**Kick-off: small six-axis robot arm for table-top cells**

We supply machine builders, who bolt our units into their own cells and sell them on. Several of them now want a small six-axis robot arm for light handling and for show cells that write with a calligraphy brush. We plan 200 arms a year at a middle price: cost counts, but a weak arm comes back to us.

**Work.** Payload is 4 kg and reach 610 mm from the shoulder axis to the wrist centre. The tool flange must take 120 N downwards, which is the payload at 3 g. The arm must return to a point within 0.1 mm. The base must turn at least 300°, and base, shoulder and elbow must each reach 240°/s.

**Fit.** The table has four M10 threads on a 150 mm square. The base, with its sockets but without the customer's plugs, must stay within 220 x 220 mm. The whole arm may weigh 32 kg, so that two people can lift it. The tool face is ISO 9409-1-31.5-4-M5. Our existing controller supplies 200 V class servo power. The arm works indoors, protected to IP40.

**Lines.** Cables or hoses that hang outside get torn off in cells, so we want none. Users need four 4 mm air lines and twelve signal cores at the elbow.

**Safety and service.** With power off, the arm must hold its pose with the payload. If control fails, base, shoulder and elbow must still stop within the arm; a part that has to be replaced afterwards is acceptable. The builders' fitters must be able to change a drive with hand tools, without cutting a wire.

**Brush.** Each arm ships with a holder for brushes with handles of 7 to 9 mm.

**Our means.** We are a small machine-building shop with a few fitters. There is money for one small permanent mould and no more.

# The design

**What the load asks of each joint**

I split the reach into an upper arm of 285 mm and a forearm of 325 mm, and put the flange 88 mm beyond the wrist centre. At full stretch the payload hangs 698 mm from the shoulder axis: 4 x 9.81 x 0.698 = 27 Nm. With the arm's own weight I estimate 76 Nm at J2 and 33 Nm at J3. The 120 N case gives 120 x 0.698 = 84 Nm plus 49 Nm of own weight, so 133 Nm at J2. At J3 it is 120 x 0.413 = 50 Nm plus 17 Nm. J4 and J5 see 120 x 0.088 = 10.6 Nm from that push, and little own weight.

Returning within 0.1 mm rules out ordinary planetary gears. Three arc minutes of backlash are 0.6 mm at 698 mm. I take strain wave gears on all six axes. J1 and J2 get size 25 at 100:1, rated 87 Nm and 204 Nm at peak. J3 gets size 20 (40 and 82 Nm), J4 size 17 (22 and 43 Nm), J5 and J6 size 14 (7.8 and 23 Nm, 5.4 and 18 Nm). J1 carries no weight torque. With about 4 kg m² at full stretch, its peak torque reaches full speed in about 0.1 s.

**An arm with everything inside**

The ban on outside lines decides the layout more than the torque does. Sixteen lines must pass J1, and fourteen of them J2. A servo on the J1 axis would fit the pedestal's height, but it would close the gear's bore. So I use hollow gears and set a 400 W servo 50 mm beside each axis, with a 12 mm toothed belt. At J1 and J2 this leaves a cable tube with a 25 mm bore, at most one third full. The belt pulls 124 N at peak torque and may pull 215 N.

I hang the upper arm on one side of the shoulder. A yoke would give a second bearing, but also a second cheek to cast and bore, and the J2 gear has its own output bearing. Shoulder and forearm share one plane, and the upper arm stands beside it. The forearm is 156 mm wide over its covers; with J4 at zero that leaves 26 mm to the plane of the upper arm's inner face.

The upper arm's waist is 88 x 38 mm. No 60 mm servo goes in there, and a thicker arm would only move the elbow further out. The J3 drive therefore sits in the elbow, on its axis: a frameless motor of 70 mm, a hollow brake and a ring encoder behind the gear. The motor gives 0.75 Nm, so 75 Nm after 100:1 before losses, against 33 Nm. J4 uses the same motor, brake and encoder. Thin stainless tubes keep the lines off the spinning shafts.

At J5 a 100 W servo lies across the fork's root and drives by belt. At J6 a cased servo of 93 mm behind the gear would end 53.5 mm behind the wrist centre, where the fork's root stands at 47.5 mm. So J6 also gets a frameless motor, of 0.25 Nm: 12.5 Nm after 50:1, before losses. The right side of the wrist is filled by the J5 gear, so the J6 lines cross on the left. They lie as a flat band, wound like a clock spring between a guide on the fork and a drum on the wrist.

**Seven castings and one mould**

At 200 a year with money for one small mould, die casting is out. Milling from solid can't reach the closed hollows. Pedestal, shoulder, upper arm, elbow, forearm and two domed covers are sand cast in A356 round cores, with walls mostly of 4 to 6 mm, then milled on the seats. Stress is low. Taken as a rectangular tube of 88 x 38 x 5 mm, the upper arm's waist has a section modulus of about 24 cm³, and 133 Nm gives about 6 MPa, where sand-cast A356 yields at about 80 MPa even without heat treatment. The five large ones have cored openings that also serve for assembly, and stock where a bore is finished.

The one mould makes the ABS side cover of the fork, which fits left and right, so it runs 400 a year. Rings, housings and seats are turned from 6061. Shafts and trunnions are C45; the hollow ones have walls of only 1.5 to 3 mm where bearings sit. The small cable guides are printed in PA12.

**Stopping without the controller**

A 10 mm soft steel pin under the shoulder meets a post on the pedestal at ±171°, just outside J1's range of ±170°. In a crash at speed the pin bends and is replaced. At J2 and J3 the stop lies inside the joint: a steel dog on each gear's flange runs in a groove of the upper arm, between two polyurethane pads. The J2 pads give about 14 mm and the J3 pads about 5 mm. I estimate that they take 47 J and 13 J, against 46 J and 12 J in the moving links. That margin is thin, and it leaves out the energy of the motors' rotors. A rotor of only 0.1 kg cm² holds 1.1 J at 4500 rpm, and these have several times that, so the pads fall short.

All six motors have spring-applied brakes. At J3 the brake holds 1.2 x 100 = 120 Nm, at J4 96 Nm and at J6 15 Nm, before friction helps.

**Building it and getting back in**

Gears and motors are built up on the bench. The J1 gear goes down into the pedestal and its motor comes in from below. At J1 and J2 two eccentrics on each motor plate tension the belt, and a socket reaches them from the side where the motor enters. Then follow shoulder, J2 drive, upper arm, elbow with both its drives, forearm and wrist. The forearm is screwed to J4 through its own root, behind a plug that can be drawn. The harness is clipped on both sides of J1 to J4 and has in-line plugs, so that a drive comes out without cutting a line. A bonding lead runs from link to link as far as the wrist, since 200 V is inside.

For the brush, a turned adapter, a stem and a split block sit on the standard flange. The loose jaw has a V and draws the handle into a 10 mm bore.

**Check against the brief**

- Reach 610 mm: met, 285 + 325.
- 4 kg and 120 N: met on torque, with the load at the flange's face. J2 needs 76 of 87 Nm standing and 133 of 204 Nm at peak, J3 33 of 40 and 67 of 82. If the arm's own weight also saw 3 g, J2 would need 228 Nm and J3 99 Nm, more than their peaks, so the controller must be set to keep weight and acceleration together within 2.4 g at full stretch, and whenever the forearm is level: at most 182 Nm at J2 and 79 Nm at J3. That is close to J3's 82 Nm and rests on estimated weights, so I must work the limit out again once the links are weighed. The 182 Nm also tip the J1 gear's own bearing, whose rating is still to be checked.
- Return within 0.1 mm: to be tested.
- Base turn 300°: met, 340°.
- 240°/s: the gearing allows 270°/s on all three. Lifting 76 Nm at 240°/s takes 318 W at the J2 output and roughly 490 W at a 400 W motor, so that is for short moves only. To be tested.
- Table bolts: met. The 182 Nm case pulls 182 / (2 x 0.15) = 607 N on each of two bolts, or 182 / 0.212 = 858 N on one when the arm points over a corner; even an M10 of class 8.8 bears about 30 kN, and these are 12.9.
- Base within 220 x 220 mm: met, 199 x 180 mm with sockets.
- 32 kg: counted link by link, I estimate 28 kg. To be weighed.
- Tool face and 200 V supply: met, with four M5 on 31.5 mm, a 20 mm recess and a 5 mm pin, and 200 V motors throughout.
- IP40: gaskets and seals are provided; to be tested.
- No outside lines, four air lines and twelve cores at the elbow: met for the arm's own lines. Nothing for users runs on to the flange, so a tool's hoses and cables must go outside from the elbow. Whether that stretch may hang outside is a question to the buyer.
- Holding with power off: met at J3 (120 Nm against 33 Nm), J4 (96 Nm against 3.5 Nm and little own weight) and J6 (15 Nm; a centred load asks none); the servo brakes of J1, J2 and J5 are to be tested. The J2 and J5 brakes act through belts, as on many small arms, so a torn belt, or a motor taken out, would let the arm or the wrist drop. So the manual sets rules. I start with a check of both belts every 1000 hours, and at least twice a year. They are changed after 8000 hours or three years, and at once if one is cracked, frayed or short of a tooth. Before anyone works under the arm, touches a belt or takes a motor or drive out, the arm is lowered onto blocks under its elbow and wrist, and then the power is locked off. Whether these rules are enough, or J2 and J5 need brakes on the gears' own inputs, stays open until the risk assessment.
- Stops: to be tested at J1, not met at J2 and J3. In the pads' place they need metal pieces that crush at a steady force, below what the dog's screws and dowel bear, and are replaced like the J1 pin; their length is still to be worked out and may cost range. At J2 they must stop links and rotors against a motor that still pushes and the weight, up to 204 + 33 + 43 x sin 121° = 274 Nm with the forearm level, where the pads now resist with only 47 / 0.014 x 0.051 = 171 Nm on average. After a crash at speed, the gear must be inspected. J4, J5 and J6 have only the controller's limits.
- Changing drives: to be tried on the first arm. The frameless stators are bonded in, so J3 and J4 change with their housings and J6 with the wrist body.
- Handles of 7 to 9 mm: met, the bore is 10 mm, and the V shifts 1.2 mm either way, with a 2.5 mm gap at the jaw.
- One mould: met, for the side cover. 200 a year: not shown; that is four arms a week, and the hours in our shop are still to be worked out. Price: not costed.

**Still open**

This is missing and holds up the release:

- metal crush pieces instead of the pads at J2 and J3

design.py (build123d, millimetres) builds the pieces and their assembly, and ends with product, the parts list, where each made piece names the folder of its shop programs. Part 1 of 5:

FILE: design.py
"""Small six-axis table-top robot arm, 610 reach, 4 kg, holding a calligraphy brush."""

import functools
import itertools
import math
from collections import namedtuple

from build123d import *


# An oval, symmetric about its y axis: its ends, its half width, where it is widest, and how full its halves are (2 is an ellipse).
Egg = namedtuple("Egg", "top bottom half widest full_top full_bottom", defaults=(0, 2, 2))
# A turned piece along z from start: steps (diameter, up to z) outside and inside; a third number ends a cone.
Turned = namedtuple("Turned", "start outside inside")
# Like holes that enter one plane. kind: clear, close, bored (sink deep), sunk, tap, tap through, ream or drill; size: the screw's or the diameter.
Holes = namedtuple("Holes", "kind size plane spots depth sink", defaults=(0,))
# Milled notches in a plane, that run out from radius at each of angles.
Notch = namedtuple("Notch", "width plane radius angles depth long")
Gear = namedtuple("Gear", "size ratio rated peak od flange pcd count screw body depth face length bore shaft out_d out_pcd out_count out_screw dowel in_d in_pcd grams")
Servo = namedtuple("Servo", "watts frame flange pilot pcd screw shaft reach key stator brake length plug grams")
Kit = namedtuple("Kit", "od stack coil gap_d bore rim torque grams")
Belt = namedtuple("Belt", "driven driver teeth width pitch back land groove_d groove_depth tip tooth")
Clip = namedtuple("Clip", "d width band screw arm spacer")
# A brake and the encoder behind it: sizes, the shaft's flat (depth, angle), the spots of their screws, and the middles of the encoder's plug and the brake's outlet.
Tail = namedtuple("Tail", "d brake encoder shaft hub way flat spots plug outlet")
Fixing = namedtuple("Fixing", "standard d length sets")


def circle(d, count, start=0):
    return [(d / 2 * math.cos(a), d / 2 * math.sin(a)) for a in (math.radians(start + 360 * k / count) for k in range(count))]


def grid(xs, ys):
    return [(x, y) for x in xs for y in ys]


def top(z):
    return Plane.XY.offset(z)


def under(z):
    return Plane((0, 0, z), (1, 0, 0), (0, 0, -1))


def left(y):
    return Plane((0, y, 0), (1, 0, 0), (0, 1, 0))


def right(y):
    return Plane((0, -y, 0), (1, 0, 0), (0, -1, 0))


def centres(belt):
    """The distance between the two pulleys of a belt."""
    r1, r2, c = belt.driven * belt.pitch / math.tau, belt.driver * belt.pitch / math.tau, 50
    for _ in range(20):
        a = math.asin((r1 - r2) / c)
        c = (belt.teeth * belt.pitch - math.pi * (r1 + r2) - 2 * a * (r1 - r2)) / (2 * math.cos(a))
    return c


def pulley_d(belt, teeth):
    return round(teeth * belt.pitch / math.pi - 2 * belt.land, 2)


def coil_room(kit):
    return kit.od - 2 * (kit.rim - COIL_GAP)


def input_end(gear):
    return gear.face + 1 - gear.length


# ---- Axes. Zero is the upper arm upright and the forearm level
SHOULDER_HEIGHT, UPPER_ARM, FOREARM, FLANGE_REACH = 325, 285, 325, 88
POSE = {"J1": 13, "J2": 62.5, "J3": -43.5, "J4": 7, "J5": 87, "J6": -27}
RANGE = {"J1": (-170, 170), "J2": (-120, 120), "J3": (-228, 48), "J4": (-200, 200), "J5": (-120, 120), "J6": (-360, 360)}
STOPS = {"J1": (-171, 171), "J2": (-121, 121), "J3": (-229, 49)}  # where the buffers touch
PAYLOAD = 4

# ---- Threads, fits, walls
PITCH = {3: 0.5, 4: 0.7, 5: 0.8, 6: 1, 10: 1, 16: 1.5}  # M10 and M16 are the fine threads of the unions and the user socket
CLEARANCE, CLOSE = {3: 3.4, 4: 4.5, 5: 5.5, 10: 11}, {4: 4.3, 5: 5.3}  # ISO 273, medium and fine
COUNTERBORE = {3: 6, 4: 8, 5: 10, 10: 22}
SOCKET_HEAD = {3: (5.5, 2.5), 4: (7, 3), 5: (8.5, 4), 6: (10, 5), 10: (16, 8)}  # ISO 4762: head, key
LEAD_IN, EDGE, PLAY, BOND = 0.5, 0.4, 0.04, 0.05  # chamfer of milled bores, of turned edges and of the castings' cut edges, play of a spigot, of a bonded seat
DRAFT, WALL, CORE_STOCK = 1.2, 5, 3  # castings: degrees, wall, metal left in a cored bore
MOULD_DRAFT = math.tan(math.radians(1))
GASKET, GASKET_GAP = 1, 0.8  # free and squeezed
O_SQUEEZE, RING_SHIM = 0.8, 0.2  # what is left of an O-ring's cord; a bearing's shim, picked in steps of 0.02

# ---- Bought drive parts
GEAR_25 = Gear(25, 100, 87, 204, 115, 9, 102, 12, 4, 90, 27.5, 21, 55.5, 29, 35, 76, 57, 12, 4, 6, 42, 35.5, (1428, 420, 200))  # J1, J2: the high-torque series
GEAR_20 = Gear(20, 100, 40, 82, 95, 8, 84, 12, 3, 74, 25.5, 19, 51.5, 21, 26, 62, 46, 8, 4, 6, 34, 27.5, (938, 276, 120))  # J3
GEAR_17 = Gear(17, 80, 22, 43, 84, 7, 74, 12, 3, 64, 28.5, 20, 56.5, 19, 24, 54, 40, 12, 3, 4, 32, 25.5, (680, 200, 120))  # J4
CUP_OD, CUP_RING, CUP_PCD, CUP_D, CUP_DEPTH = 50, 6, 44, 35.5, 18.5  # cup gear set, size 14, of J5 and J6; ordered with its hub inside the cup
CUP_BOSS, CUP_BOSS_THICK, CUP_BORE, CUP_BOSS_PCD, CUP_HUB, CUP_HUB_LONG, CUP_SHAFT, CUP_ROOM = 23, 3, 11, 17, 14.6, 4, 6, 37
J5_RATIO, J6_RATIO, CUP_PIN, CUP_PIN_PCD = 80, 50, 3, 18
CUP_PIN_PLAY, CUP_PIN_ZONE = 0.05, 0.02  # the pins' play in the trunnion, which its spigot centres; the true position of their holes in the wrist body
SERVO_400 = Servo(400, 60, 7, 50, 70, 4, 14, 25, 5, 62, 92, 112, 10, (1230, 70, 300))  # J1, J2; ordered with the short shaft
SERVO_100 = Servo(100, 40, 5, 30, 46, 4, 8, 25, 0, 46, 75, 93, 5, (430, 30, 90))  # J5; its flying leads leave along its axis
FLYING_LEADS = (9, 1)  # where the power and the encoder lead of that servo stand across its frame
KIT_70, KIT_50 = Kit(70, 10, 5, 51, 40, 2, 0.75, (192, 72)), Kit(50, 8, 4, 35, 26, 1.6, 0.25, (83, 33))  # frameless motors of J3 and J4, and of J6
AIR_GAP, COIL_GAP, SERVO_RPM, KIT_RPM = 0.6, 1, 6000, 4500
HTD_3M = (3, 0.8, 0.38, 1.82, 1.28, 0.3, ((1.13, 0), (0.9, 0.15), (0.83, 0.6), (0.6, 0.98), (0.25, 1.18)))  # a tooth is given by half width and depth
HTD_5M = (5, 1.17, 0.57, 3.12, 2.16, 0.5, ((1.9, 0), (1.53, 0.24), (1.43, 1), (1.05, 1.63), (0.4, 2)))
HTD_FLANK = 7  # the grooves' floors, flanks and tip radii are those of JB/T 7512.2
BASE_BELT, WRIST_BELT = Belt(32, 24, 48, 12, *HTD_5M), Belt(30, 24, 81, 6, *HTD_3M)  # the base belt may pull 215 N, and pulls 124 N at peak torque
PULLEY_HUB, PULLEY_FLANGE, PULLEY_SIDE_PLAY = 7.5, 1.2, 1.3
RING_BEARING, SHAFT_BEARING, TIP_BEARING, FLANGE_BEARING = (40, 52, 7), (6, 13, 5), (4, 9, 4), (25, 41, 8)  # bore, outside, width
INPUT_BEARING, FLANGE_SEAL, INPUT_SEAL = (6, 13, 3.5), (40, 47, 4), (6, 10, 2)
SPLINE_O_RING, SPIGOT_O_RING, NOSE_O_RING = (CUP_OD, 1.5), (CUP_OD, 1), (FLANGE_BEARING[1], 1.5)  # bore, cord
BEARING_BOND, END_GAP = 0.03, 0.3  # play of a bearing's ring that slides or is set in retaining compound; room beside one that floats
JOURNAL = CUP_SHAFT - BEARING_BOND
UNIT_GAP, PLUG_SIZE = 0.4, (8, 7, 6)  # between the fixed and the turning part of a unit; an encoder's plug
TAIL_PILOT, TAIL_SPIGOT, OUTLET = 3, (8, 2), 4  # a brake's seat; its spigot for the encoder: over the hub, long; the outlet of its lead

# ---- What a link has where it is screwed to a gear's output
FLOOR = {4: 8.5, 3: 8}  # by the screw's size
REGISTER, SHAFT_RELIEF, FACING = 3, 1.5, 1.5
DOWEL_LONG, DOWEL_IN_GEAR = 12, 7
TUBE_FLANGE, BASE_TUBE_WALL, BASE_TUBE_END = (66, 2), 1, -48  # the cable tubes of J1 and J2 are screwed on by their flanges
TUBE_WALL, TUBE_FLOAT, BUSH_D, BUSH_PRESS, BUSH_LONG, BUSH_MOUTH = 0.5, 0.5, 25, 0.08, 5, 2  # those of J3 and J4 float in a bush at each end
BUSH_PLAY = 0.3  # on the tube, before the press fit closes the bush's bore
BUSH_COLLAR, BUSH_RECESS, BUSH_LAND = 28, 30, 3.5  # a bush goes in from the drive's side, and its collar lies in a recess behind the land of its seat

# ---- Pedestal
FOOT, FOOT_HEIGHT, FOOT_CORNER, FOOT_EDGE, BOLT_SQUARE, BOLT_SEAT = 180, 18, 17, 4, 150, 16.5
FOOT_BOLT, WASHER = 30, (10.5, 20, 2)  # the bolts' length
RELIEF, RELIEF_WIDTHS = 3.5, (92, 116)  # the foot stands on its four corners
PEDESTAL_D, PEDESTAL_HEIGHT, PEDESTAL_WALL, DECK = 160, 166, 6, 17
BOX_WIDTH, BOX_EDGE, BOX_REAR, REAR_TOP = 114, 5, -82, 120
BOX_FRONT = [(89, 129), (70, 153)]  # the front box holds the J1 motor
BOX_BLEND, FOOT_BLEND, PAD_BLEND = 6, 4, 2  # where boxes, foot and pads run into the drum
POST_WIDTH, POST = 18, [(-73, 186), (-90, 186), (-90, 152), (-77, 136), (-73, 136)]
STOP_RADIUS, STOP_PIN, STOP_SLEEVE = 83, (10, 35), (15, 10)  # the soft steel pin of J1 bends at 8 kN, before the post yields, and is then replaced
STOP_X, STOP_Y = circle(2 * STOP_RADIUS, 1, STOPS["J1"][1])[0]
POST_SEATS = Notch(STOP_SLEEVE[0] + 1, top(POST[0][1]).shift_origin((STOP_X, 0, POST[0][1])), STOP_Y - STOP_SLEEVE[0] / 2, (90, 270), 11, 24)
PAD_SIZE, PAD_Y, PAD_Z, PAD_PITCH = (48, 32), 83, 117, 32
PANEL_X, PANEL_Z, PANEL_SIZE, PANEL_OPENING, PANEL_THICK = -83, 70, (104, 90), (82, 70), 5
HATCH_X, HATCH_SIZE, BOTTOM_SIZE, BOTTOM_THICK = 9, (147, 92), (160, 110), 1.5
PANEL = Plane((PANEL_X, 0, PANEL_Z), (0, -1, 0), (-1, 0, 0))
PANEL_SPOTS = grid((-47, 47), (-39, 0, 39))
BOTTOM_SPOTS = grid((-45, 0, 45), (-51, 51))
BOLT_HOLES = Holes("clear", 10, under(0), grid(*[(-BOLT_SQUARE / 2, BOLT_SQUARE / 2)] * 2), BOLT_SEAT)
BOLT_FACINGS = Holes("drill", COUNTERBORE[10], top(BOLT_SEAT + 4), BOLT_HOLES.spots, 4)
FOOT_DOWELS = Holes("ream", 6, under(0), grid((-56, 56), (-BOLT_SQUARE / 2,)), 8)
BOTTOM_TAPS = Holes("tap", 3, under(RELIEF), BOTTOM_SPOTS, 7.5)
PANEL_TAPS = Holes("tap", 4, PANEL, PANEL_SPOTS, 7.5)
PAD_TAPS = [Holes("tap", 6, side(PAD_Y), grid((-PAD_PITCH / 2, PAD_PITCH / 2), (z,)), 7.5) for side, z in ((right, PAD_Z), (left, -PAD_Z))]
PAD_BOSS = (14, 15)  # keeps these holes blind: diameter, and depth from the pad
EARTH_TAB, EARTH_TAB_THICK = 15, 9  # the cast tab for an earth lug
EARTH_BAR, EARTH_BAR_X, EARTH_BAR_FIXING = (8, 66), 35.5, 56  # its square section and length, where it stands behind the connector plate, its screws' distance
EARTH_WAYS, EARTH_WAY_D, EARTH_WAY_HEAD = grid((0,), range(-20, 21, 5)), 3, (4.5, 2.5)  # one terminal for each core
PEDESTAL_EARTH = Holes("tap through", 5, PANEL.offset(-33), grid((EARTH_BAR_X,), (-EARTH_BAR_FIXING / 2, EARTH_BAR_FIXING / 2)), EARTH_TAB_THICK)
EARTH_BAR_SEAT = Notch(EARTH_BAR[0] + 2, Plane(PEDESTAL_EARTH.plane.location * Pos(EARTH_BAR_X, 0, FACING)), -EARTH_BAR[1] / 2 - 0.5, (90,), FACING, EARTH_BAR[1] + 1)

# ---- Connector plate, bottom plate, battery board
SOCKET_D, SOCKET_FLANGE, SOCKET_THICK, SOCKET_SQUARE, SOCKET_FRONT, SOCKET_TAIL = 28, 36, 3, 28, 18, 14
SOCKET_SPOTS = [(21, 19), (-21, 19)]  # power, signal
UNION_HEX, UNION_D, UNION_HIGH, UNION_THREAD, AIR_TUBE = 12, 10.5, 16, 14, 4
SOCKET_TAPS = Holes("tap through", 3, top(PANEL_THICK), [(x + u, y + v) for x, y in SOCKET_SPOTS for u, v in grid(*[(-SOCKET_SQUARE / 2, SOCKET_SQUARE / 2)] * 2)], PANEL_THICK)
UNION_TAPS = Holes("tap through", 10, top(PANEL_THICK), grid((-27, -9, 9, 27), (-8,)), PANEL_THICK)
EARTH_TAPS = Holes("tap through", 5, under(0), [(0, -10)], PANEL_THICK)
PANEL_HOLES = Holes("clear", PANEL_TAPS.size, top(PANEL_THICK), PANEL_SPOTS, PANEL_THICK)
BOARD_SIZE, BOARD_THICK, BOARD_X, BOARD_HOLE, STANDOFF, STANDOFF_D = (40, 80), 1.6, -36, 3.2, 8, 4.2
BOARD_SPOTS = grid((-15.5, 15.5), (-35.5, 35.5))
ENCODER_PLUGS, SIGNAL_PLUG, BATTERY_PLUG = grid((13, 3), (-18, 0, 18)), (-11, 16), (-11, -24)
STANDOFF_HOLES = Holes("drill", STANDOFF_D, top(BOTTOM_THICK), [(BOARD_X + x, y) for x, y in BOARD_SPOTS], BOTTOM_THICK)
BATTERY_SIZE, BATTERY_Y, BATTERY_EAR = (56, 17, 31), 25.5, 2  # it hangs behind the connector plate and comes out with it
BATTERY_TAPS = Holes("tap through", 3, under(0), grid((-33, 33), (BATTERY_Y,)), PANEL_THICK)

# ---- J1 and J2 drives; z = 0 is the gear's seat and +z its output
RING_PCD = 126
RING_SPIGOT, RING_PLAY, RING_DEPTH = 112, 0.1, 15
J1_RING_D, J1_RING_THICK, J2_RING_D, RING_THICK = 142, 11, 136, 6
# Two cheeks of each ring carry the motor's plate and lead its heat into the casting
CHEEK_TOP, CHEEK_END, CHEEK_GAP = -26, -51, 60
J1_RING, J2_RING = (Turned(CHEEK_END, [(RING_SPIGOT - 1, -RING_DEPTH), (RING_SPIGOT - RING_PLAY, -thick), (d, 0)], [(CHEEK_GAP - 4, -GEAR_25.depth - 0.5), (GEAR_25.body + PLAY, 0)])
    for d, thick in ((J1_RING_D, J1_RING_THICK), (J2_RING_D, RING_THICK)))
J1_RING_HOLES, J2_RING_HOLES = (Holes("clear", 5, top(0), circle(RING_PCD, 12, start), thick) for start, thick in ((0, J1_RING_THICK), (15, RING_THICK)))
PLATE_THICK, SLACK, TAKE_UP, LEG_Y = 6, 3.5, 1.5, 36  # the plate's way in, to put the belt on, and out
# An eccentric on each cheek pushes the plate out. Its hexagon and its screw look the way the motor comes in
ECCENTRIC_X, ECCENTRIC_D, ECCENTRIC_HEX, ECCENTRIC_HIGH, THROW = -33, 17, 10, 12, (SLACK + TAKE_UP) / 2
ECCENTRIC_TURN = math.degrees(math.acos(1 - SLACK / THROW))  # from slack to tight
PLATE_Z, PLATE_REAR = CHEEK_END - PLATE_THICK, ECCENTRIC_X + ECCENTRIC_D / 2 - THROW + SLACK
CHEEK_TAPS = Holes("tap", 5, under(CHEEK_END), grid((-14, 34), (-LEG_Y, LEG_Y)), 8.5)
PLATE_WASHER = (5.3, 10, 1)  # ISO 7089, bridges each slot of the plate: bore, outside, thickness
ECCENTRIC_TAPS = CHEEK_TAPS._replace(spots=grid((ECCENTRIC_X,), (-LEG_Y, LEG_Y)), depth=9.5)
ECCENTRIC_HOLE = Holes("close", ECCENTRIC_TAPS.size, top(ECCENTRIC_HIGH), [(0, 0)], ECCENTRIC_HIGH)
PLATE_OUTLINE, PLATE_CORNER = [(PLATE_REAR, 43), (44, 43), (54, 31), (80, 31)], 3
PLATE_OPENING = (16, 52, 10)  # open to the rear, so that the belt is seen and reached: its front end, width and corners
PULLEY_WIDTH, PULLEY_REGISTER = BASE_BELT.width + 1, 2
PULLEY_TOP = input_end(GEAR_25) + PULLEY_REGISTER
GEAR_PULLEY = Turned(PULLEY_TOP - PULLEY_WIDTH, [(pulley_d(BASE_BELT, BASE_BELT.driven), PULLEY_TOP)], [(GEAR_25.bore, input_end(GEAR_25)), (GEAR_25.in_d, PULLEY_TOP)])
PULLEY_HOLES = Holes("clear", 3, under(GEAR_PULLEY.start), circle(GEAR_25.in_pcd, 6), PULLEY_WIDTH - PULLEY_REGISTER)
PLATE_TAPS = Holes("tap through", SERVO_400.screw, under(0), [(x + centres(BASE_BELT), y) for x, y in circle(SERVO_400.pcd, 4, 45)], PLATE_THICK)
J1_SEAT = Plane.XY.offset(PEDESTAL_HEIGHT + J1_RING_THICK)
J1_RING_TAPS = Holes("tap", 5, top(PEDESTAL_HEIGHT), J1_RING_HOLES.spots, 11)

# ---- Shoulder; the origin is on J2
SHOULDER_FOOT, SHOULDER_FACE, SHOULDER_D, BARREL_D, BARREL_END = -137, 90, 150, 138, 17
SHOULDER_MITRE = Plane((0, 0, 0), (1, 0, 0), (0, -1, 1)).offset(25)
SHOULDER_RIM = Egg(87, -156, 84, -62, 2.1, 2.35)
SHOULDER_WAIST = (Plane((0, -10, -88), (1, 0, 0), (0, -0.36, 1)), Egg(91, -93, 78, -10))
NECK_MOUTH, BARREL_MOUTH = Egg(58, -152, 81, -62, 2.1, 2.35), Egg(84, -120, 73, -22)
RIM_THICK, RIM_WIDTH, LIP_THICK, COVER_FLANGE, COVER_WALL = 9, 13, 12, 4, 4
SHOULDER_DOME = [(0, Egg(75, -144, 72, -62, 2.1, 2.35)), (14, Egg(52, -140, 69, -62, 2.1, 2.35)), (29, Egg(24, -133, 63, -62, 2.1, 2.35)),
    (42, Egg(0, -121, 54, -62, 2.1, 2.3)), (50, Egg(-21, -102, 37, -62, 2, 2.2)), (53, Egg(-46, -77, 15, -62))]  # height, outline
SHOULDER_SCREWS, SCALLOP_R, SCALLOP_Y = 14, 16, -155
MARK_LEDGE, STOP_LEDGE = (22, -87, 10), (28, 95, 28)  # width, reach and height of the zero mark behind, and of the stop pin's ledge in front
SHOULDER_RECESS, SHOULDER_PAD = 130, 64
J1_OUTPUT = Plane.XY.offset(J1_SEAT.origin.Z - SHOULDER_HEIGHT).rotated((0, 0, 15))
J2_SEAT = Plane((0, SHOULDER_FACE + RING_THICK, 0), (0, 0, -1), (0, 1, 0))
J2_RING_TAPS = Holes("tap", 5, J2_SEAT.offset(-RING_THICK), J2_RING_HOLES.spots, 12)
STOP_PIN_PRESS = 0.02  # the pin hangs in its hole by this fit alone
STOP_HOLE = Holes("ream", STOP_PIN[0] - STOP_PIN_PRESS, under(SHOULDER_FOOT), [(STOP_RADIUS, 0)], 23)
SHOULDER_EARTH = Holes("tap through", 5, SHOULDER_MITRE, [(-62, SHOULDER_RIM.widest)], EARTH_TAB_THICK)
SHOULDER_NOTCH = Notch(3, J2_RING_TAPS.plane, BARREL_D / 2 - 2, (0,), 4, 7)  # each axis is at zero where its two notches or lugs line up

# ---- Upper arm; the origin is on J2, and z runs to J3
Hub = namedtuple("Hub", "z gear inner_d outer_d edge recess mouth cap pcd well stop")
# The dog of a block on the gear's flange runs in a groove of the hub, between two pads.
# The widths of block, groove and pad; the lengths of the dog and of a pad outside its socket; the dog's angles at the pads.
Stop = namedtuple("Stop", "block groove pad dog free sweep")
HUB_INNER, HUB_OUTER, HUB_LIP = 104, 163, 10
SHELF, STOP_PAD, STOP_GAP = 9.5, 12, 0.5  # round the well of the output screws the hub's floor steps up over the groove; a pad's thickness; the running gap
BLOCK_ANGLE, BLOCK_SCREWS, BLOCK_GRIP, DOG_ROOT = 105, 4, 4, 1
# A dowel is pressed into the block under its dog, and goes through the gear's flange into a slot of the gear's seat.
# The slot is radial, so the spigot alone centres the gear, and the dowel bears only the way the dog is pushed
STOP_DOWEL, STOP_DOWEL_IN, STOP_DOWEL_PRESS = (5, 20), 5, 0.02
STOP_SLOT = (5.02, 6, 5.5)  # width, length and depth
# The pads are polyurethane of 60 Shore D, and give two fifths before they fill the groove: 14 mm and 47 J at J2, 4.8 mm and 13 J at J3
J2_STOP = Stop(11, 20, 12, 14, 35, tuple(BLOCK_ANGLE + 90 - end for end in STOPS["J2"][::-1]))
J3_STOP = Stop(9, 16, 10, 12, 12, tuple(BLOCK_ANGLE + 180 + end for end in STOPS["J3"]))
J2_HUB = Hub(0, GEAR_25, 138, 138, 4, 126, 110, 129, 120, 70, J2_STOP)
J3_HUB = Hub(UPPER_ARM, GEAR_20, 116, 103, 2, 104, 80, 99, 90, 56, J3_STOP)
BEAM = [(12, 63, 115), (45, 57, 118), (85, 48, 121), (140, 44, 122), (200, 44, 121), (243, 47, 119), (270, 48, 116)]  # z, half width, inner face
BEAM_OUTER, BEAM_FULL = 160, 5.5
ARM_CLIP_Z, ARM_EARTH_SPOT = 42, (-40, -20)
LUG_WIDTH, LUG_REACH, LUG_LONG = 18, 87, 9  # the zero mark of J2
PRY_WIDTH, PRY_DEPTH, PRY_UNDER = 10, 2, 4  # two notches let a blade under each cap
CAP_THICK, CAP_CROWN, CAP_SPIGOT, CAP_PLAY, O_RING, O_GROOVE = 3, 3, 5, 0.2, 1.5, (1.2, 2)  # the groove's depth and width
ARM_CLIP, FORK_CLIP = Clip(16, 12, 1.4, 5, 16, 0), Clip(8, 10, 1.2, 4, 11.5, 6)
PLATE_CLIP = ELBOW_CLIP = ARM_CLIP._replace(spacer=32)
PLATE_CLIP_TAP = Holes("tap through", PLATE_CLIP.screw, under(0), [(PLATE_CLIP.arm, -34)], PLATE_THICK)

# ---- Elbow; the origin is where J3 and J4 cross, and x runs along the forearm
ELBOW_MITRE = Plane((0, 0, 0), (0, 0, -1), (-1, -1, 0)).offset(-14)
ELBOW_RIM = Egg(102, -102, 64, 0, 2.3, 2.3)
ELBOW_FACE, ELBOW_NOSE, ELBOW_END = 92, 150, 15
ELBOW_BARREL = [(124, -60), (121, 40), (115, ELBOW_FACE)]  # diameter, along J3
ELBOW_TUBE = [(122, -60), (123, 60), (110, ELBOW_NOSE)]  # diameter, along J4
ELBOW_DOME = [(0, Egg(90, -90, 53, 0, 2.2, 2.2)), (18, Egg(83, -72, 51, 8, 2.1, 2.1)), (38, Egg(75, -51, 47, 15)),
    (56, Egg(62, -28, 38, 19)), (68, Egg(46, -6, 24, 21)), (72, Egg(31, 11, 9, 21))]
ELBOW_SCREWS = 8
AIR_PAD, AIR_PAD_SIZE, AIR_PAD_TOP, AIR_SQUARE, USER_PAD = (40, 40), 34, 59, 24, 56
MARK_WIDTH, ELBOW_MARK, FOREARM_MARK = 12, (32, 61), (12, 56)  # the zero marks of J4: length, top
AIR_TAPS = Holes("tap through", 10, top(AIR_PAD_TOP), [(AIR_PAD[0] + x, AIR_PAD[1] + y) for x, y in circle(AIR_SQUARE, 4)], 29)
USER_TAP = Holes("tap through", 16, under(-USER_PAD), [(AIR_PAD[0], -AIR_PAD[1])], 27)
ELBOW_EARTH = Holes("tap through", 5, ELBOW_MITRE, [(42, 0)], EARTH_TAB_THICK)
ELBOW_NOTCH = Notch(3, left(ELBOW_FACE), ELBOW_BARREL[-1][0] / 2 - 2, (0,), 4, 7)

# ---- J3 and J4 drives; z = 0 is the gear's seat and +z its output
Drive = namedtuple("Drive", "gear ring_d pilot pcd count screw seat")
J3_DRIVE = Drive(GEAR_20, 112, 92, 104, 12, 4, left(ELBOW_FACE + RING_THICK).rotated((0, 180, 0)))
J4_DRIVE = Drive(GEAR_17, 100, 84, 92, 8, 3, Plane((137, 0, 0), (0, -1, 0), (1, 0, 0)))
CAN_D, PILOT_LONG, NOSE_BORE = 82, 18, 102
# From the gear's input end: the shaft's collar and web, the stator's stack, the end shield, the brake, the encoder.
COLLAR_D, COLLAR, SHAFT_REGISTER, WEB, SHAFT_BORE, SHAFT_END = 43, -2.5, 3, -4, 34, -52
STACK_TOP, CAN_END, SHIELD_THICK, SHIELD_SPIGOT, SHIELD_LIP = -4.5, -23, 7, 1.5, 48
LEAD_RADIUS, LEAD_WAY, LEAD_BUSH = 30.5, 5.5, (4.8, 6.5)  # the cable bush: bore, outside
RING_TAIL = Tail(68, 15, 9, 38, 46, 21, (0.8, 90), tuple(circle(61, 3, 60)), (25, -13, -11), (31.5, 14, -9))
BRAKE_TOP, HUB_SHOULDER = CAN_END - SHIELD_THICK, 2  # a brake's hub stands against a shoulder so far behind the brake's face
END_SHIELD = Turned(BRAKE_TOP - TAIL_PILOT,
    [(CAN_D, CAN_END), (KIT_70.od, CAN_END + SHIELD_SPIGOT)],
    [(RING_TAIL.d + PLAY, BRAKE_TOP), (SHIELD_LIP, CAN_END + SHIELD_SPIGOT - RING_BEARING[2]), (RING_BEARING[1] + BEARING_BOND, CAN_END + SHIELD_SPIGOT)])
SHIELD_PCD, SHIELD_EARTH_ANGLE = 76, 20
SHIELD_HOLES = Holes("clear", 3, under(END_SHIELD.start), circle(SHIELD_PCD, 4, 45), SHIELD_THICK + TAIL_PILOT)
SHIELD_EARTH_TAP = Holes("tap", 3, SHIELD_HOLES.plane, circle(SHIELD_PCD, 1, SHIELD_EARTH_ANGLE), 6)
BRAKE_TAPS = Holes("tap through", 3, under(BRAKE_TOP), RING_TAIL.spots, SHIELD_THICK + SHIELD_SPIGOT)
LEAD_HOLE = Holes("drill", LEAD_BUSH[1], under(BRAKE_TOP), [(LEAD_RADIUS, 0)], SHIELD_THICK + SHIELD_SPIGOT)
TAIL_PLATE_CORNER = 5
TAIL_BUSH_HOLE = Holes("ream", BUSH_D, under(-PLATE_THICK), [(0, 0)], PLATE_THICK)
TAIL_BUSH_RECESS = Holes("drill", BUSH_RECESS, top(0), TAIL_BUSH_HOLE.spots, PLATE_THICK - BUSH_LAND)
TAIL_CLIP_TAP = Holes("tap through", ELBOW_CLIP.screw, TAIL_BUSH_HOLE.plane, [(14, -ELBOW_CLIP.arm)], PLATE_THICK)  # used on J4 only

# ---- Forearm; the origin is the wrist centre
FORK_R, FORK_LENGTH, FORK_HALF, FORK_GAP, WRIST_HALF = 44, 73, 48, 35, 33.5
FOREARM_REAR, FOREARM_RECESS = ELBOW_NOSE + 1 - FOREARM, 92
NECK = [(FOREARM_REAR, 53, 53, 2), (-158, 51, 50.5, 2), (-138, 47, 46, 2), (-118, 45, 43, 2.1), (-98, 45, 42, 2.6), (-76, 45, 41.5, 4)]  # x, half width, half height, fullness
NECK_ROOM = [(-158.5, 45.5, 45, 2), (-138, 42, 41, 2), (-118, 39.5, 38, 2.1), (-98, 35.5, 37, 2.6), (-72, 34.5, 37, 4)]
FORK_ROOT = [(-47.5, 0), (-48, 12), (-68, 46)]  # clears the wrist at both ends of its range
WINDOW_X, WINDOW_SIZE, ROOT_BORE, PLUG_D, PLUG_SEAT, PLUG_THICK = -83.5, (49, 43), 48, 50, -57, 2.5
J4_OUTPUT = Plane((J4_DRIVE.seat.origin.X - FOREARM, 0, 0), (0, 1, 0), (1, 0, 0))
SIDE_COVER, SIDE_ROOM = [(0, 44), (10, 43.2), (20, 40.2), (26.5, 35.2), (29.2, 30)], [(-1, 41.5), (10, 40.7), (19, 37.8), (24.5, 33.5), (26.7, 28.5)]  # height, radius
SIDE_SCREW_R, SIDE_BOSS, SIDE_SEAT, SIDE_GASKET = 39, 8.6, 3, 40.5
SIDE_MOUTH = (11, 2.5)  # each counterbore is open to the side, so that no feather edge is left: from this height up, and the corners' radius
SIDE_PLACES = [Pos(x, 0) * Rot(0, 0, way * a) * Pos(SIDE_SCREW_R, 0) for x, a in ((0, 72), (-45, 90), (-FORK_LENGTH, 130)) for way in (1, -1)]
SIDE_SPOTS = [(place.position.X, place.position.Y) for place in SIDE_PLACES]
SIDE_HOLES = Holes("bored", 3, top(SIDE_COVER[-1][0]), SIDE_SPOTS, SIDE_COVER[-1][0], SIDE_COVER[-1][0] - SIDE_SEAT)
BEARING_LIP, BEARING_FLOOR, PRELOAD_SHIM = 48, 36.5, 0.3  # the shim is picked in steps of 0.02 to preload both J5 bearings
ROOT_PLUG = Turned(0, [(PLUG_D - 0.1, PLUG_THICK), (10, 9)], [(0, 9)])
PULLER_TAP = Holes("tap", 4, top(ROOT_PLUG.inside[0][1]), [(0, 0)], 5)  # a screw in it draws the plug
FORK_NOTCH = Notch(3, left(FORK_HALF), FORK_R - 1.5, (270,), FORK_HALF - FORK_GAP, 6)

# ---- J5 drive; z runs outward from the wrist centre
TRUNNION_SEAT, TRUNNION_FLOOR, J5_BOSS, TRUNNION_END, TRUNNION_COLLAR = 31, 33, 34, 45, 43
BEARING_TOP, J5_SPLINE = BEARING_FLOOR + RING_BEARING[2], J5_BOSS + CUP_DEPTH
SEAT_D, SEAT_PCD, SPLINE_LIP_D, IDLER_PCD = 68, 61, 54, 28
SPLINE_LIP = (CUP_RING - O_SQUEEZE * SPLINE_O_RING[1]) / 2  # the lips of seat and cap squeeze an O-ring round the spline
J5_CAP, J5_CAP_THICK, HUB_THICK, CABLE_BORE = J5_SPLINE + CUP_RING, 7, 4.5, 14
J5_HUB = J5_BOSS + CUP_BOSS_THICK + HUB_THICK
J5_PULLEY = (J5_CAP + J5_CAP_THICK + 0.5, J5_CAP + J5_CAP_THICK + 7.5)
TRUNNION_D = RING_BEARING[0] - BEARING_BOND
DRIVE_TRUNNION = Turned(TRUNNION_SEAT,
    [(TRUNNION_D, WRIST_HALF + END_GAP), (TRUNNION_COLLAR, BEARING_FLOOR), (TRUNNION_D, TRUNNION_END)],
    [(CUP_BORE, J5_BOSS), (CUP_ROOM, TRUNNION_END)])
IDLER_TRUNNION = DRIVE_TRUNNION._replace(inside=[(CABLE_BORE, TRUNNION_SEAT + 6), (35, TRUNNION_END)])
CLAMP_HUB = Turned(TRUNNION_SEAT + 0.5, [(CUP_BORE - PLAY, J5_HUB - HUB_THICK), (CUP_BOSS + 1, J5_HUB)], [(7, J5_HUB - TIP_BEARING[2]), (TIP_BEARING[1] + BEARING_BOND, J5_HUB)])
SEAT_SPIGOT, SEAT_GROOVE = RING_BEARING[1] - PLAY, (RING_BEARING[1] - 2 * O_SQUEEZE * SPIGOT_O_RING[1], BEARING_TOP + 1.5, BEARING_TOP + 3)  # diameter, from, to
SPLINE_SEAT = Turned(BEARING_TOP,
    [(SEAT_SPIGOT, SEAT_GROOVE[1]), SEAT_GROOVE[::2], (SEAT_SPIGOT, FORK_HALF), (SEAT_D, J5_SPLINE), (SPLINE_LIP_D, J5_SPLINE + SPLINE_LIP)],
    [(BEARING_LIP, TRUNNION_END + 0.7), (CUP_ROOM, J5_SPLINE), (CUP_OD, J5_SPLINE + SPLINE_LIP)])
RETAINER = Turned(BEARING_TOP + PRELOAD_SHIM, SPLINE_SEAT.outside[2:4], [(BEARING_LIP, J5_SPLINE)])
INPUT_CAP = Turned(J5_CAP - SPLINE_LIP,
    [(SPLINE_LIP_D, J5_CAP + J5_CAP_THICK)],
    [(CUP_OD, J5_CAP), (CUP_ROOM, J5_CAP + 1), (INPUT_BEARING[1] + BEARING_BOND, J5_CAP + 1 + INPUT_BEARING[2]), (INPUT_SEAL[1], J5_CAP + J5_CAP_THICK)])
INPUT_SHAFT = Turned(J5_HUB - TIP_BEARING[2] + 0.2,
    [(TIP_BEARING[0] - BEARING_BOND, J5_HUB + END_GAP), (JOURNAL, J5_PULLEY[0]), (pulley_d(WRIST_BELT, WRIST_BELT.driven), J5_PULLEY[1])],
    [(0, J5_PULLEY[1])])
SEAT_HOLES = Holes("clear", 3, top(J5_SPLINE), circle(SEAT_PCD, 6, 30), J5_SPLINE - FORK_HALF)
SPLINE_TAPS = Holes("tap through", 3, top(J5_SPLINE), circle(CUP_PCD, 6), J5_SPLINE - TRUNNION_END - 0.7)
INPUT_CAP_HOLES = Holes("bored", 3, top(J5_CAP + J5_CAP_THICK), SPLINE_TAPS.spots, J5_CAP_THICK, 3.2)
BOSS_SPOTS, PIN_SPOTS = circle(CUP_BOSS_PCD, 6, 30), circle(CUP_PIN_PCD, 2)
TRUNNION_HOLES = Holes("close", 4, top(J5_BOSS), BOSS_SPOTS, J5_BOSS - TRUNNION_SEAT)
TRUNNION_PINS = Holes("ream", CUP_PIN + CUP_PIN_PLAY, top(J5_BOSS), PIN_SPOTS, TRUNNION_HOLES.depth + 1)  # two pins pass the trunnion, and lock the flexspline to the wrist body
CLAMP_HUB_HOLES = Holes("close", 4, top(J5_HUB), BOSS_SPOTS, HUB_THICK)
IDLER_HOLES = Holes("clear", 3, top(IDLER_TRUNNION.inside[0][1]), circle(IDLER_PCD, 4, 45), 6)
IDLER_EARTH_TAPS = IDLER_HOLES._replace(kind="tap through", spots=circle(IDLER_PCD, 2))
J5_MOTOR_X, WRIST_PLATE, WRIST_PLATE_THICK, EAR_WIDTH, EAR_Y = -centres(WRIST_BELT), 44, 5, 16, 26.5
WRIST_PLATE_TAPS = Holes("tap through", SERVO_100.screw, under(0), circle(SERVO_100.pcd, 4, 45), WRIST_PLATE_THICK)
EAR_TAPS = Holes("tap", 4, right(FORK_HALF), grid((J5_MOTOR_X,), (-EAR_Y, EAR_Y)), 8.5)
EAR_WASHER = (4.3, 9, 0.8)  # ISO 7089, bridges the slot in each ear of the plate: bore, outside, thickness
FORK_CLIP_TAP = Holes("tap", FORK_CLIP.screw, left(FORK_HALF), [(J5_MOTOR_X, -EAR_Y)], 8.5)
GUIDE_TAPS, FORK_EARTH = FORK_CLIP_TAP._replace(spots=grid((-40,), (-EAR_Y, EAR_Y))), Holes("tap", 5, left(FORK_HALF), [(-48, 8)], 7)
FORK_TAPS = [[Holes("tap", 3, more[0].plane, SEAT_HOLES.spots + SIDE_SPOTS, 7), *more] for more in ([EAR_TAPS], [FORK_CLIP_TAP, GUIDE_TAPS, FORK_EARTH])]

# ---- Wrist; z runs along J6 from the wrist centre
WRIST_R, WRIST_FLAT, NOSE_D, NOSE_END, BEARING_CAP_END = 43, 27, 66, 73, 83
J6_BEARING = NOSE_END + 2 - FLANGE_BEARING[2]
J6_BOSS = J6_BEARING - 3
J6_SPLINE = J6_BOSS - CUP_DEPTH
J6_SHIELD, SHIELD_FLANGE = J6_SPLINE - CUP_RING, 4
WRIST_END = J6_SHIELD - SHIELD_FLANGE  # so one bore of the nose centres both the spline and the shield
J6_FRONT_BEARING, J6_STACK, J6_REAR_BEARING, J6_BRAKE = J6_SHIELD - 8.5, 18.5, 13, -8
J6_COIL_END, COIL_END_GAP, SHIELD_HUB = J6_STACK + KIT_50.stack + KIT_50.coil, 2, 24  # the shield and its screws stand this gap off the end turns
COIL_INSULATOR = (KIT_50.gap_d, KIT_50.od - 0.3, 0.5)  # polyester film on the end turns: bore, outside, thickness
WAVE_WASHER = (10, 12.6, 0.2, 0.8)  # behind the rear bearing's sliding outer ring: bore, outside, sheet, and the height at which it gives 15 N
J6_WASHER = J6_REAR_BEARING - SHAFT_BEARING[2] - WAVE_WASHER[3]
WRIST_ROOM, WRIST_SHAFT_WAY, CAP_ROOM, WRIST_CAP_WALL, CHANNEL_Y = 39, 9, 46, 2, 20.5
WRIST_TAIL = Tail(36, 14, 11, 5, 12, 0, (0.5, 0), tuple(circle(29, 3, 90)), (0, CHANNEL_Y, -8), (-2, 18.5, -11))
BRAKE_BORES = [(WRIST_ROOM, TAIL_PILOT - J6_BRAKE), (WRIST_TAIL.d + PLAY, -J6_BRAKE)]  # from the back
FLANGE_D, FLANGE_RECESS, FLANGE_RECESS_DEEP, FLANGE_PCD, FLANGE_DOWEL, FLANGE_BACK = 40, 20, 6, 31.5, 5, 77.5  # ISO 9409-1-31.5-4-M5
WRIST_BORES = [(KIT_50.od + BOND, J6_STACK), (coil_room(KIT_50), J6_REAR_BEARING), (SHAFT_BEARING[1] + BEARING_BOND, J6_WASHER),
    (WRIST_SHAFT_WAY, J6_BRAKE)]  # from the front
SHIELD_GROOVE, NOSE_GROOVE = (CUP_OD + 2 * O_SQUEEZE * SPIGOT_O_RING[1], WRIST_END + 1.4), (45.2, NOSE_END - O_SQUEEZE * NOSE_O_RING[1])  # for O-rings
WRIST_NOSE = Turned(WRIST_END, [(NOSE_D, NOSE_END)],
    [SHIELD_GROOVE, (CUP_OD, J6_SPLINE), (CUP_ROOM, J6_BEARING), (FLANGE_BEARING[1], NOSE_GROOVE[1]), (NOSE_GROOVE[0], NOSE_END)])
J6_SHIM, INNER_SHIM_D, OUTER_SHIM_D = J6_BEARING + FLANGE_BEARING[2], 30, 36  # a shim on each ring of the bearing is picked to nip it by 0.02 to 0.04
BEARING_CAP = Turned(NOSE_END, [(NOSE_D, BEARING_CAP_END)], [(FLANGE_BEARING[1], J6_SHIM + RING_SHIM), (OUTER_SHIM_D, FLANGE_BACK - 0.5), (FLANGE_SEAL[1], BEARING_CAP_END)])
TOOL_FLANGE = Turned(J6_BOSS - CUP_BOSS_THICK + 0.2,
    [(CUP_BORE - PLAY, J6_BEARING), (FLANGE_BEARING[0], J6_SHIM + RING_SHIM), (INNER_SHIM_D, FLANGE_BACK), (FLANGE_D - 0.02, FLANGE_REACH)],
    [(0, FLANGE_REACH - FLANGE_RECESS_DEEP), (FLANGE_RECESS, FLANGE_REACH)])
CLAMP_RING = Turned(J6_BOSS, [(CUP_BOSS, J6_BOSS + 1), (31, J6_BEARING)], [(CUP_BORE, J6_BEARING)])
CUP_WASHER, CUP_WASHER_D, CENTRE_HOLE = 1.5, (8, 25), 1.2
FRONT_SHIELD = Turned(J6_FRONT_BEARING,
    [(SHIELD_HUB, J6_COIL_END + COIL_END_GAP), (CUP_OD - PLAY / 2, J6_SHIELD)],
    [(SHAFT_BEARING[1] + BEARING_BOND, J6_FRONT_BEARING + SHAFT_BEARING[2]), (INPUT_SEAL[1], J6_SHIELD - 1), (CUP_ROOM, J6_SHIELD)])
J6_SHAFT = Turned(J6_BRAKE - WRIST_TAIL.brake - WRIST_TAIL.encoder + 2,
    [(WRIST_TAIL.shaft - BEARING_BOND, J6_BRAKE - HUB_SHOULDER), (JOURNAL, J6_REAR_BEARING), (8, J6_STACK - 2), (KIT_50.bore - 0.03, J6_STACK + KIT_50.stack + 2),
     (29, J6_STACK + KIT_50.stack + 3.5), (8, J6_FRONT_BEARING), (JOURNAL, J6_SPLINE + CUP_HUB_LONG)],
    [(0, J6_SPLINE + CUP_HUB_LONG)])
NOSE_PCD, CAP_SINK = 57, 4.5
LONG_SPOTS, SHORT_SPOTS = circle(NOSE_PCD, 4, 45), circle(NOSE_PCD, 4)
BEARING_CAP_HOLES = Holes("bored", 3, top(BEARING_CAP_END), SHORT_SPOTS + LONG_SPOTS, BEARING_CAP_END - NOSE_END, CAP_SINK)
NOSE_HOLES = [Holes("clear", 3, top(NOSE_END), LONG_SPOTS, NOSE_END - WRIST_END),
    Holes("tap", 3, top(NOSE_END), SHORT_SPOTS, 6), Holes("tap", 3, under(J6_SPLINE), circle(CUP_PCD, 6), 7.5)]
FLANGE_TAPS = Holes("tap", 5, top(FLANGE_REACH), circle(FLANGE_PCD, 4, 45), 7.5)
FLANGE_PIN = Holes("ream", FLANGE_DOWEL, top(FLANGE_REACH), [(-FLANGE_PCD / 2, 0)], 7)
FLANGE_HUB_TAPS = Holes("tap", 4, under(J6_BEARING), BOSS_SPOTS, 8)
CLAMP_RING_HOLES, CUP_WASHER_HOLES = Holes("close", 4, under(J6_BOSS), BOSS_SPOTS, 3), Holes("clear", 4, under(J6_BOSS - CUP_BOSS_THICK - CUP_WASHER), BOSS_SPOTS, CUP_WASHER)
FRONT_SHIELD_HOLES = Holes("clear", 3, under(WRIST_END), circle(CUP_PCD, 6), SHIELD_FLANGE)
SHIELD_HEAD_ROOMS = Notch(COUNTERBORE[3], under(J6_FRONT_BEARING), (CUP_PCD - COUNTERBORE[3]) / 2, range(0, 360, 60), WRIST_END - J6_FRONT_BEARING, 12)
WRIST_NOTCH = Notch(3, left(WRIST_HALF), WRIST_R - 1.5, (180,), 4, 6)
CAP_NOTCH, FLANGE_NOTCH = Notch(2, top(BEARING_CAP_END), FLANGE_D / 2, (22.5,), 0.5, 16), Notch(2, top(FLANGE_REACH), FLANGE_D / 2 - 1, (22.5,), 3, 4)
WRIST_CAP_TAPS = Holes("tap", 3, under(-WRIST_FLAT), grid((-21, 21), (-27, 27)), 6.5)
WRIST_BRAKE_TAPS = Holes("tap", 3, under(J6_BRAKE), WRIST_TAIL.spots, 7.5)
WRIST_CHANNEL = Holes("drill", 12, under(-WRIST_FLAT), [(0, -CHANNEL_Y)], WRIST_FLAT + J6_STACK - KIT_50.coil)
WRIST_FRONT_TAPS = Holes("tap", 3, top(WRIST_END), LONG_SPOTS, 8)
WRIST_DRIVE_HOLES = [Holes("tap", 4, right(TRUNNION_SEAT), BOSS_SPOTS, 8.6), Holes("ream", CUP_PIN, right(TRUNNION_SEAT), PIN_SPOTS, 6)]
WRIST_IDLER_HOLES = [Holes("tap", 3, left(TRUNNION_SEAT), IDLER_HOLES.spots, 7.5), Holes("drill", CABLE_BORE - 2.5, left(TRUNNION_SEAT), [(0, 0)], 12)]
WRIST_CAP_HOLES = Holes("bored", 3, under(-WRIST_R), WRIST_CAP_TAPS.spots, WRIST_R - WRIST_FLAT, WRIST_R - WRIST_FLAT - 3)

# ---- Brush holder; z runs along J6 from the wrist centre, and the jaw looks toward +x
ADAPTER_END, STEM, STEM_SEAT, STEM_FOOT, HOLDER_TURN = 97, 20, 1.5, (120, 125), -45

BLOCK, BLOCK_END, BLOCK_CORNER, JAW_TOP, JAW_TOE, JAW_GAP, JAW_HEEL, JAW_SLIT = 42, 198, 2, 156, 5.5, 4, 3, 2.5
BRUSH_D, BRUSH_SPAN, TUFT_D, BRUSH_TIP = 8, (135, 333), 10, 366
TOOL_ADAPTER = Turned(FLANGE_REACH - FLANGE_RECESS_DEEP + 1, [(FLANGE_RECESS - PLAY, FLANGE_REACH), (50, ADAPTER_END)], [(0, ADAPTER_END)])
ADAPTER_HOLES = Holes("bored", 5, top(ADAPTER_END), FLANGE_TAPS.spots, ADAPTER_END - FLANGE_REACH, 5.2)
ADAPTER_PIN = Holes("ream", FLANGE_DOWEL, under(FLANGE_REACH), FLANGE_PIN.spots, 5.5)
ADAPTER_TAP = Holes("tap through", 4, top(ADAPTER_END - STEM_SEAT), [(0, 0)], ADAPTER_END - STEM_SEAT - TOOL_ADAPTER.start)
STEM_HOLE = Holes("clear", 4, top(STEM_FOOT[1]), [(0, 0)], STEM_FOOT[1] - ADAPTER_END + STEM_SEAT)
FOOT_HOLES = Holes("clear", 3, under(STEM_FOOT[0]), grid((-15, 15), (-15, 15)), STEM_FOOT[1] - STEM_FOOT[0])
BLOCK_TAPS = Holes("tap", 3, under(STEM_FOOT[1]), FOOT_HOLES.spots, 6.5)
BRUSH_BORE, JAW_SEAT, JAW_SLOT = 10, -0.5, 2  # bore, V and slotted hole take handles of 7 to 9; one of 8 lies on the axis
BRUSH_HOLE = Holes("drill", BRUSH_BORE, top(BLOCK_END), [((BRUSH_BORE - BRUSH_D) / 2, 0)], BLOCK_END - STEM_FOOT[1])
JAW_FACE, JAW_VEE = JAW_SEAT + JAW_SLIT, BRUSH_D / 2 / math.sin(math.radians(45))
JAW_HOLE = Holes("clear", 4, Plane.YZ.offset(BLOCK / 2), [(-11, (JAW_TOP + BLOCK_END) / 2)], BLOCK / 2 - JAW_SEAT)
JAW_TAP = Holes("tap", 4, Plane.YZ.offset(JAW_SEAT), JAW_HOLE.spots, 9.5)

# ---- Harness
# The lines are loose thin-wall ETFE cores in braid, and are greased where they twist: a core of 0.5 mm2 is 1.3 thick, one of 0.25 is 0.95, one of 0.14 is 0.8.
BASE_POWER_D, POWER_D, ENCODER_D, USER_D, SIGNAL_D, BRAKE_D, WIRE_D, CORE_D, EARTH_D = 4.5, 3.5, 3, 4, 6, 2, 1.4, 0.95, 2.2
BEND, TRUNK_BEND, TRUNK_LOW = 3.1, 19, -101  # bend radius in diameters; the trunk's, and where it passes under the J2 motor
DOME_LOOP = [(-44, -44, 7), (0, -44, 0)]  # the slack of J2
THICK_SLOTS, THIN_SLOTS = circle(12.2, 10, 175), circle(5.2, 5)  # each line's place in the trunk
FORK_SLOT, POWER_PINS = 2.35, circle(16, 6, -60)  # a line's offset in the fork's clip; where the motor cables leave their socket
COUPLING, CONTACTS = (13, 5.5, 20), 3  # an in-line plug and socket; from its middle to where the cores are crimped on
COUPLING_PIVOT = (-63, 15)  # where a stator's lead turns toward its coupling, and how far off this lies

# ---- Loop round J5; z runs outward from the wrist centre
# Three lines, laced into a flat band, lie like a clock spring between a guide on the fork and a drum on the wrist, and are tied to both.
GUIDE_D, GUIDE_FLOOR, GUIDE_TOP, GUIDE_HOLE, GUIDE_POST, GUIDE_WALL = 68, (56, 57.5), 70, 32, 9, 2
GUIDE_MOUTH, GUIDE_FEET, GUIDE_TIE = (195, 235), (-60, 0, 60), 240  # angles
DRUM_D, DRUM_POST, DRUM_LIP, DRUM_TOP, DRUM_MOUTH, DRUM_TIE = 27, 6.6, 44, 71.5, (90, 190), 45
DRUM_FOOT, DRUM_RING = IDLER_HOLES.plane.origin.Z, (11, 21, 5)  # the ring that presses the grip: bore, outside, and its gap for the lines
DRUM_TAPS = IDLER_EARTH_TAPS._replace(spots=circle(DRUM_D - DRUM_POST, 2, DRUM_MOUTH[0]))
DRUM_HOLES = Holes("clear", DRUM_TAPS.size, top(DRUM_TOP), DRUM_TAPS.spots, DRUM_TOP - DRUM_FOOT)
GUIDE_HOLES = Holes("clear", GUIDE_TAPS.size, top(GUIDE_FLOOR[1]), GUIDE_TAPS.spots, GUIDE_FLOOR[1] - FORK_HALF)
BAND, BAND_LOW, LOOP_TURNS, LOOP_FLARE = (EARTH_D, ENCODER_D, POWER_D), 58.8, 2, 150  # the band's lines from below; over so many degrees it leaves the guide's wall
DIVES = {POWER_D: (-8.5, (-13.5, 1, 56)), ENCODER_D: (-13.5, (-7.5, 1, 52.5)), EARTH_D: (-10, (-4, -0.5, 54.5))}  # each line's two corners on its way down inside the drum
GRIP_WAYS, GRIP_TIGHT, GRIP_NIP = {POWER_D: (-2.4, 0), ENCODER_D: (2.4, 0)}, 0.3, 0.8  # the rubber grip: its holes, how tight they and its seat are, and how far the drum presses it
TIE_STRAP, TIE_HEAD = (2.5, 1), (4, 4.5, 4.5)
TIE_SEATS = [Rot(0, 0, GUIDE_TIE) * Pos(GUIDE_D / 2, 0) * Rot(0, 0, 180), Rot(0, 0, DRUM_TIE) * Pos(DRUM_D / 2, 0)]

UP, DOWN = (Align.CENTER, Align.CENTER, Align.MIN), (Align.CENTER, Align.CENTER, Align.MAX)


# ======== Features that many pieces share ========

def inset(shape, by):
    return shape._replace(top=shape.top - by, bottom=shape.bottom + by, half=shape.half - by)


def round_egg(d):
    return Egg(d / 2, -d / 2, d / 2)


def egg(plane, shape, count=24, draft=0):
    """The face of an oval in a plane; with draft its ends fall away to both sides of its axis."""
    points = []
    for k in range(count):
        s, c = math.sin(math.tau * k / count), math.cos(math.tau * k / count)
        reach, full = (shape.top - shape.widest, shape.full_top) if c > 0 else (shape.widest - shape.bottom, shape.full_bottom)
        r = (abs(s) ** full + abs(c) ** full) ** (-1 / full)
        reach -= abs(shape.half * r * s) * math.tan(math.radians(draft))
        points.append(plane.from_local_coords((-shape.half * r * s, shape.widest + reach * r * c)))
    return Face(Wire([Edge.make_spline(points, periodic=True, parameters=list(range(count + 1)))]))


def rim_spots(rim, count):
    """Evenly spaced screws along the middle of a rim."""
    line = egg(Plane.XY, inset(rim, RIM_WIDTH / 2)).outer_wire()
    return [(round(p.X, 2), round(p.Y, 2)) for p in (line.position_at(k / count) for k in range(count))]


def contour(shape):
    """The half section of a turned piece as (radius, z), up the outside and down the inside, its outer corners chamfered."""
    sides = []
    for steps in (shape.outside, shape.inside):
        starts = [shape.start] + [step[1] for step in steps]
        sides.append([p for z, (d, end, *cone) in zip(starts, steps) for p in (Vector(d / 2, z), Vector((cone or [d])[0] / 2, end))])
    ring, points = sides[0] + sides[1][::-1], []
    for a, b, c in zip(ring[-1:] + ring, ring, ring[1:] + ring[:1]):
        size = min(EDGE, (b - a).length / 3, (c - b).length / 3)
        square = size > 0 and b.X > 0 and (b - a).normalized().cross((c - b).normalized()).Z > 0.9
        points += [b + (a - b).normalized() * size, b + (c - b).normalized() * size] if square else [b]
    return [(p.X, p.Y) for p, q in zip(points, points[1:] + points[:1]) if (p - q).length > 1e-6]


def section(points):
    return Face(Wire.make_polygon([(r, 0, z) for r, z in points]))


def half_section(shape):
    return section(contour(shape))


def bore_section(mouth, steps, lead=LEAD_IN):
    """The half section of a stepped bore that goes down from z = mouth: steps (diameter, down to z), with a lead-in."""
    points = [(0, mouth), (steps[0][0] / 2 + lead, mouth)]
    for z, (d, end) in zip([mouth - lead] + [step[1] for step in steps], steps):
        points += [(d / 2, z), (d / 2, end)]
    return section(list(dict.fromkeys(points + [(0, steps[-1][1])])))


def bore(plane, mouth, steps, lead=LEAD_IN):
    """Cuts a stepped bore along a plane's normal."""
    revolve(plane * bore_section(mouth, steps, lead), Axis(plane.origin, plane.z_dir), mode=Mode.SUBTRACT)


def hole_steps(holes):
    m, depth = holes.size, holes.depth
    if holes.kind == "tap":
        return [(m, -depth), (m - PITCH[m], -depth - 2 * PITCH[m])]
    if holes.kind == "ream":
        return [(m, -depth), (m - 0.2, -depth - 1)]
    if holes.kind == "bored":
        return [(COUNTERBORE[m], -holes.sink), (CLEARANCE[m], -depth)]
    if holes.kind == "close":
        return [(CLOSE[m], -depth)]
    return [(CLEARANCE[m] if holes.kind in ("clear", "sunk") else m, -depth)]


def places(holes, lift=0):
    return [holes.plane.location * Pos(x, y, lift) for x, y in holes.spots]


def drill(*patterns):
    """Cuts patterns of holes in the piece that is being built."""
    cutters = []
    for holes in patterns:
        lead = (2.24 * holes.size - CLEARANCE[holes.size]) / 2 if holes.kind == "sunk" else 0  # ISO 10642
        cutter = Solid.revolve(bore_section(0, hole_steps(holes), lead), 360, Axis.Z)
        cutters += [place * cutter for place in places(holes)]
    add(cutters, mode=Mode.SUBTRACT)


def notch(*patterns):
    """Cuts patterns of notches in the piece that is being built."""
    for notches in patterns:
        with BuildSketch(notches.plane) as outline:
            with Locations(*[Rot(0, 0, angle) * Pos(notches.radius + notches.long / 2) for angle in notches.angles]):
                SlotOverall(notches.long, notches.width)
        extrude(outline.sketch, -notches.depth, mode=Mode.SUBTRACT)


def turned(shape, *patterns, notches=()):
    with BuildPart() as piece:
        revolve(half_section(shape), Axis.Z)
        if patterns:
            drill(*patterns)
        notch(*notches)
    return piece.part


def sleeve(bore_d, outer_d, z0, z1):
    return turned(Turned(z0, [(outer_d, z1)], [(bore_d, z1)]))


def seat_level(gear):
    """Where the heads of the output screws bear."""
    return gear.face + FLOOR[gear.out_screw]


def tube_d(gear):
    return gear.bore - (2 if gear is GEAR_25 else 1)


def output_holes(gear, plane):
    return Holes("clear", gear.out_screw, plane.offset(seat_level(gear)), circle(gear.out_pcd, gear.out_count), FLOOR[gear.out_screw])


def dowel_spot(gear):
    return circle(gear.out_pcd, 1, 180 / gear.out_count)[0]


def dowel_hole(gear, plane):
    """The link's hole for the dowel that clocks it, and shares the torque with the screws."""
    x, y = dowel_spot(gear)
    return Holes("ream", gear.dowel, facing_gear(plane.offset(gear.face)), [(x, -y)], DOWEL_LONG - DOWEL_IN_GEAR + 0.3)


def recess_steps(gear, recess):
    """A link's recess for a gear, from the gear's side."""
    return [(recess, REGISTER - gear.face)]


def register_steps(gear):
    """The bores in the floor of that recess: register, room for the gear's shaft and a bush's collar, and the seat of the cable tube or its bush."""
    room, seat = ((gear.shaft + 2, -gear.face - SHAFT_RELIEF), tube_d(gear)) if gear is GEAR_25 else ((BUSH_RECESS, BUSH_LAND - seat_level(gear)), BUSH_D)
    return [(gear.out_d + PLAY, -gear.face), room, (seat, -seat_level(gear) - 3)]


def facing_gear(plane):
    return Plane(plane.origin, plane.x_dir, -plane.z_dir)


def output_seat(gear, plane, skirt, recess):
    """Cuts a link's seat for a gear's output; plane is the gear's, and the link begins skirt above it."""
    bore(facing_gear(plane), -skirt, recess_steps(gear, recess))
    bore(facing_gear(plane), REGISTER - gear.face, register_steps(gear))
    drill(output_holes(gear, plane), dowel_hole(gear, plane))


def earth_tab(tap, stock):
    """The cast tab for each earth screw: it stands in from the wall on its side, with stock on its face."""
    with BuildSketch(tap.plane.offset(stock)) as outline:
        with Locations(*[(x + math.copysign(EARTH_TAB, x), y) for x, y in tap.spots]):
            SlotCenterToCenter(2 * EARTH_TAB, EARTH_TAB)
    extrude(outline.sketch, -stock - tap.depth, mode=Mode.SUBTRACT)
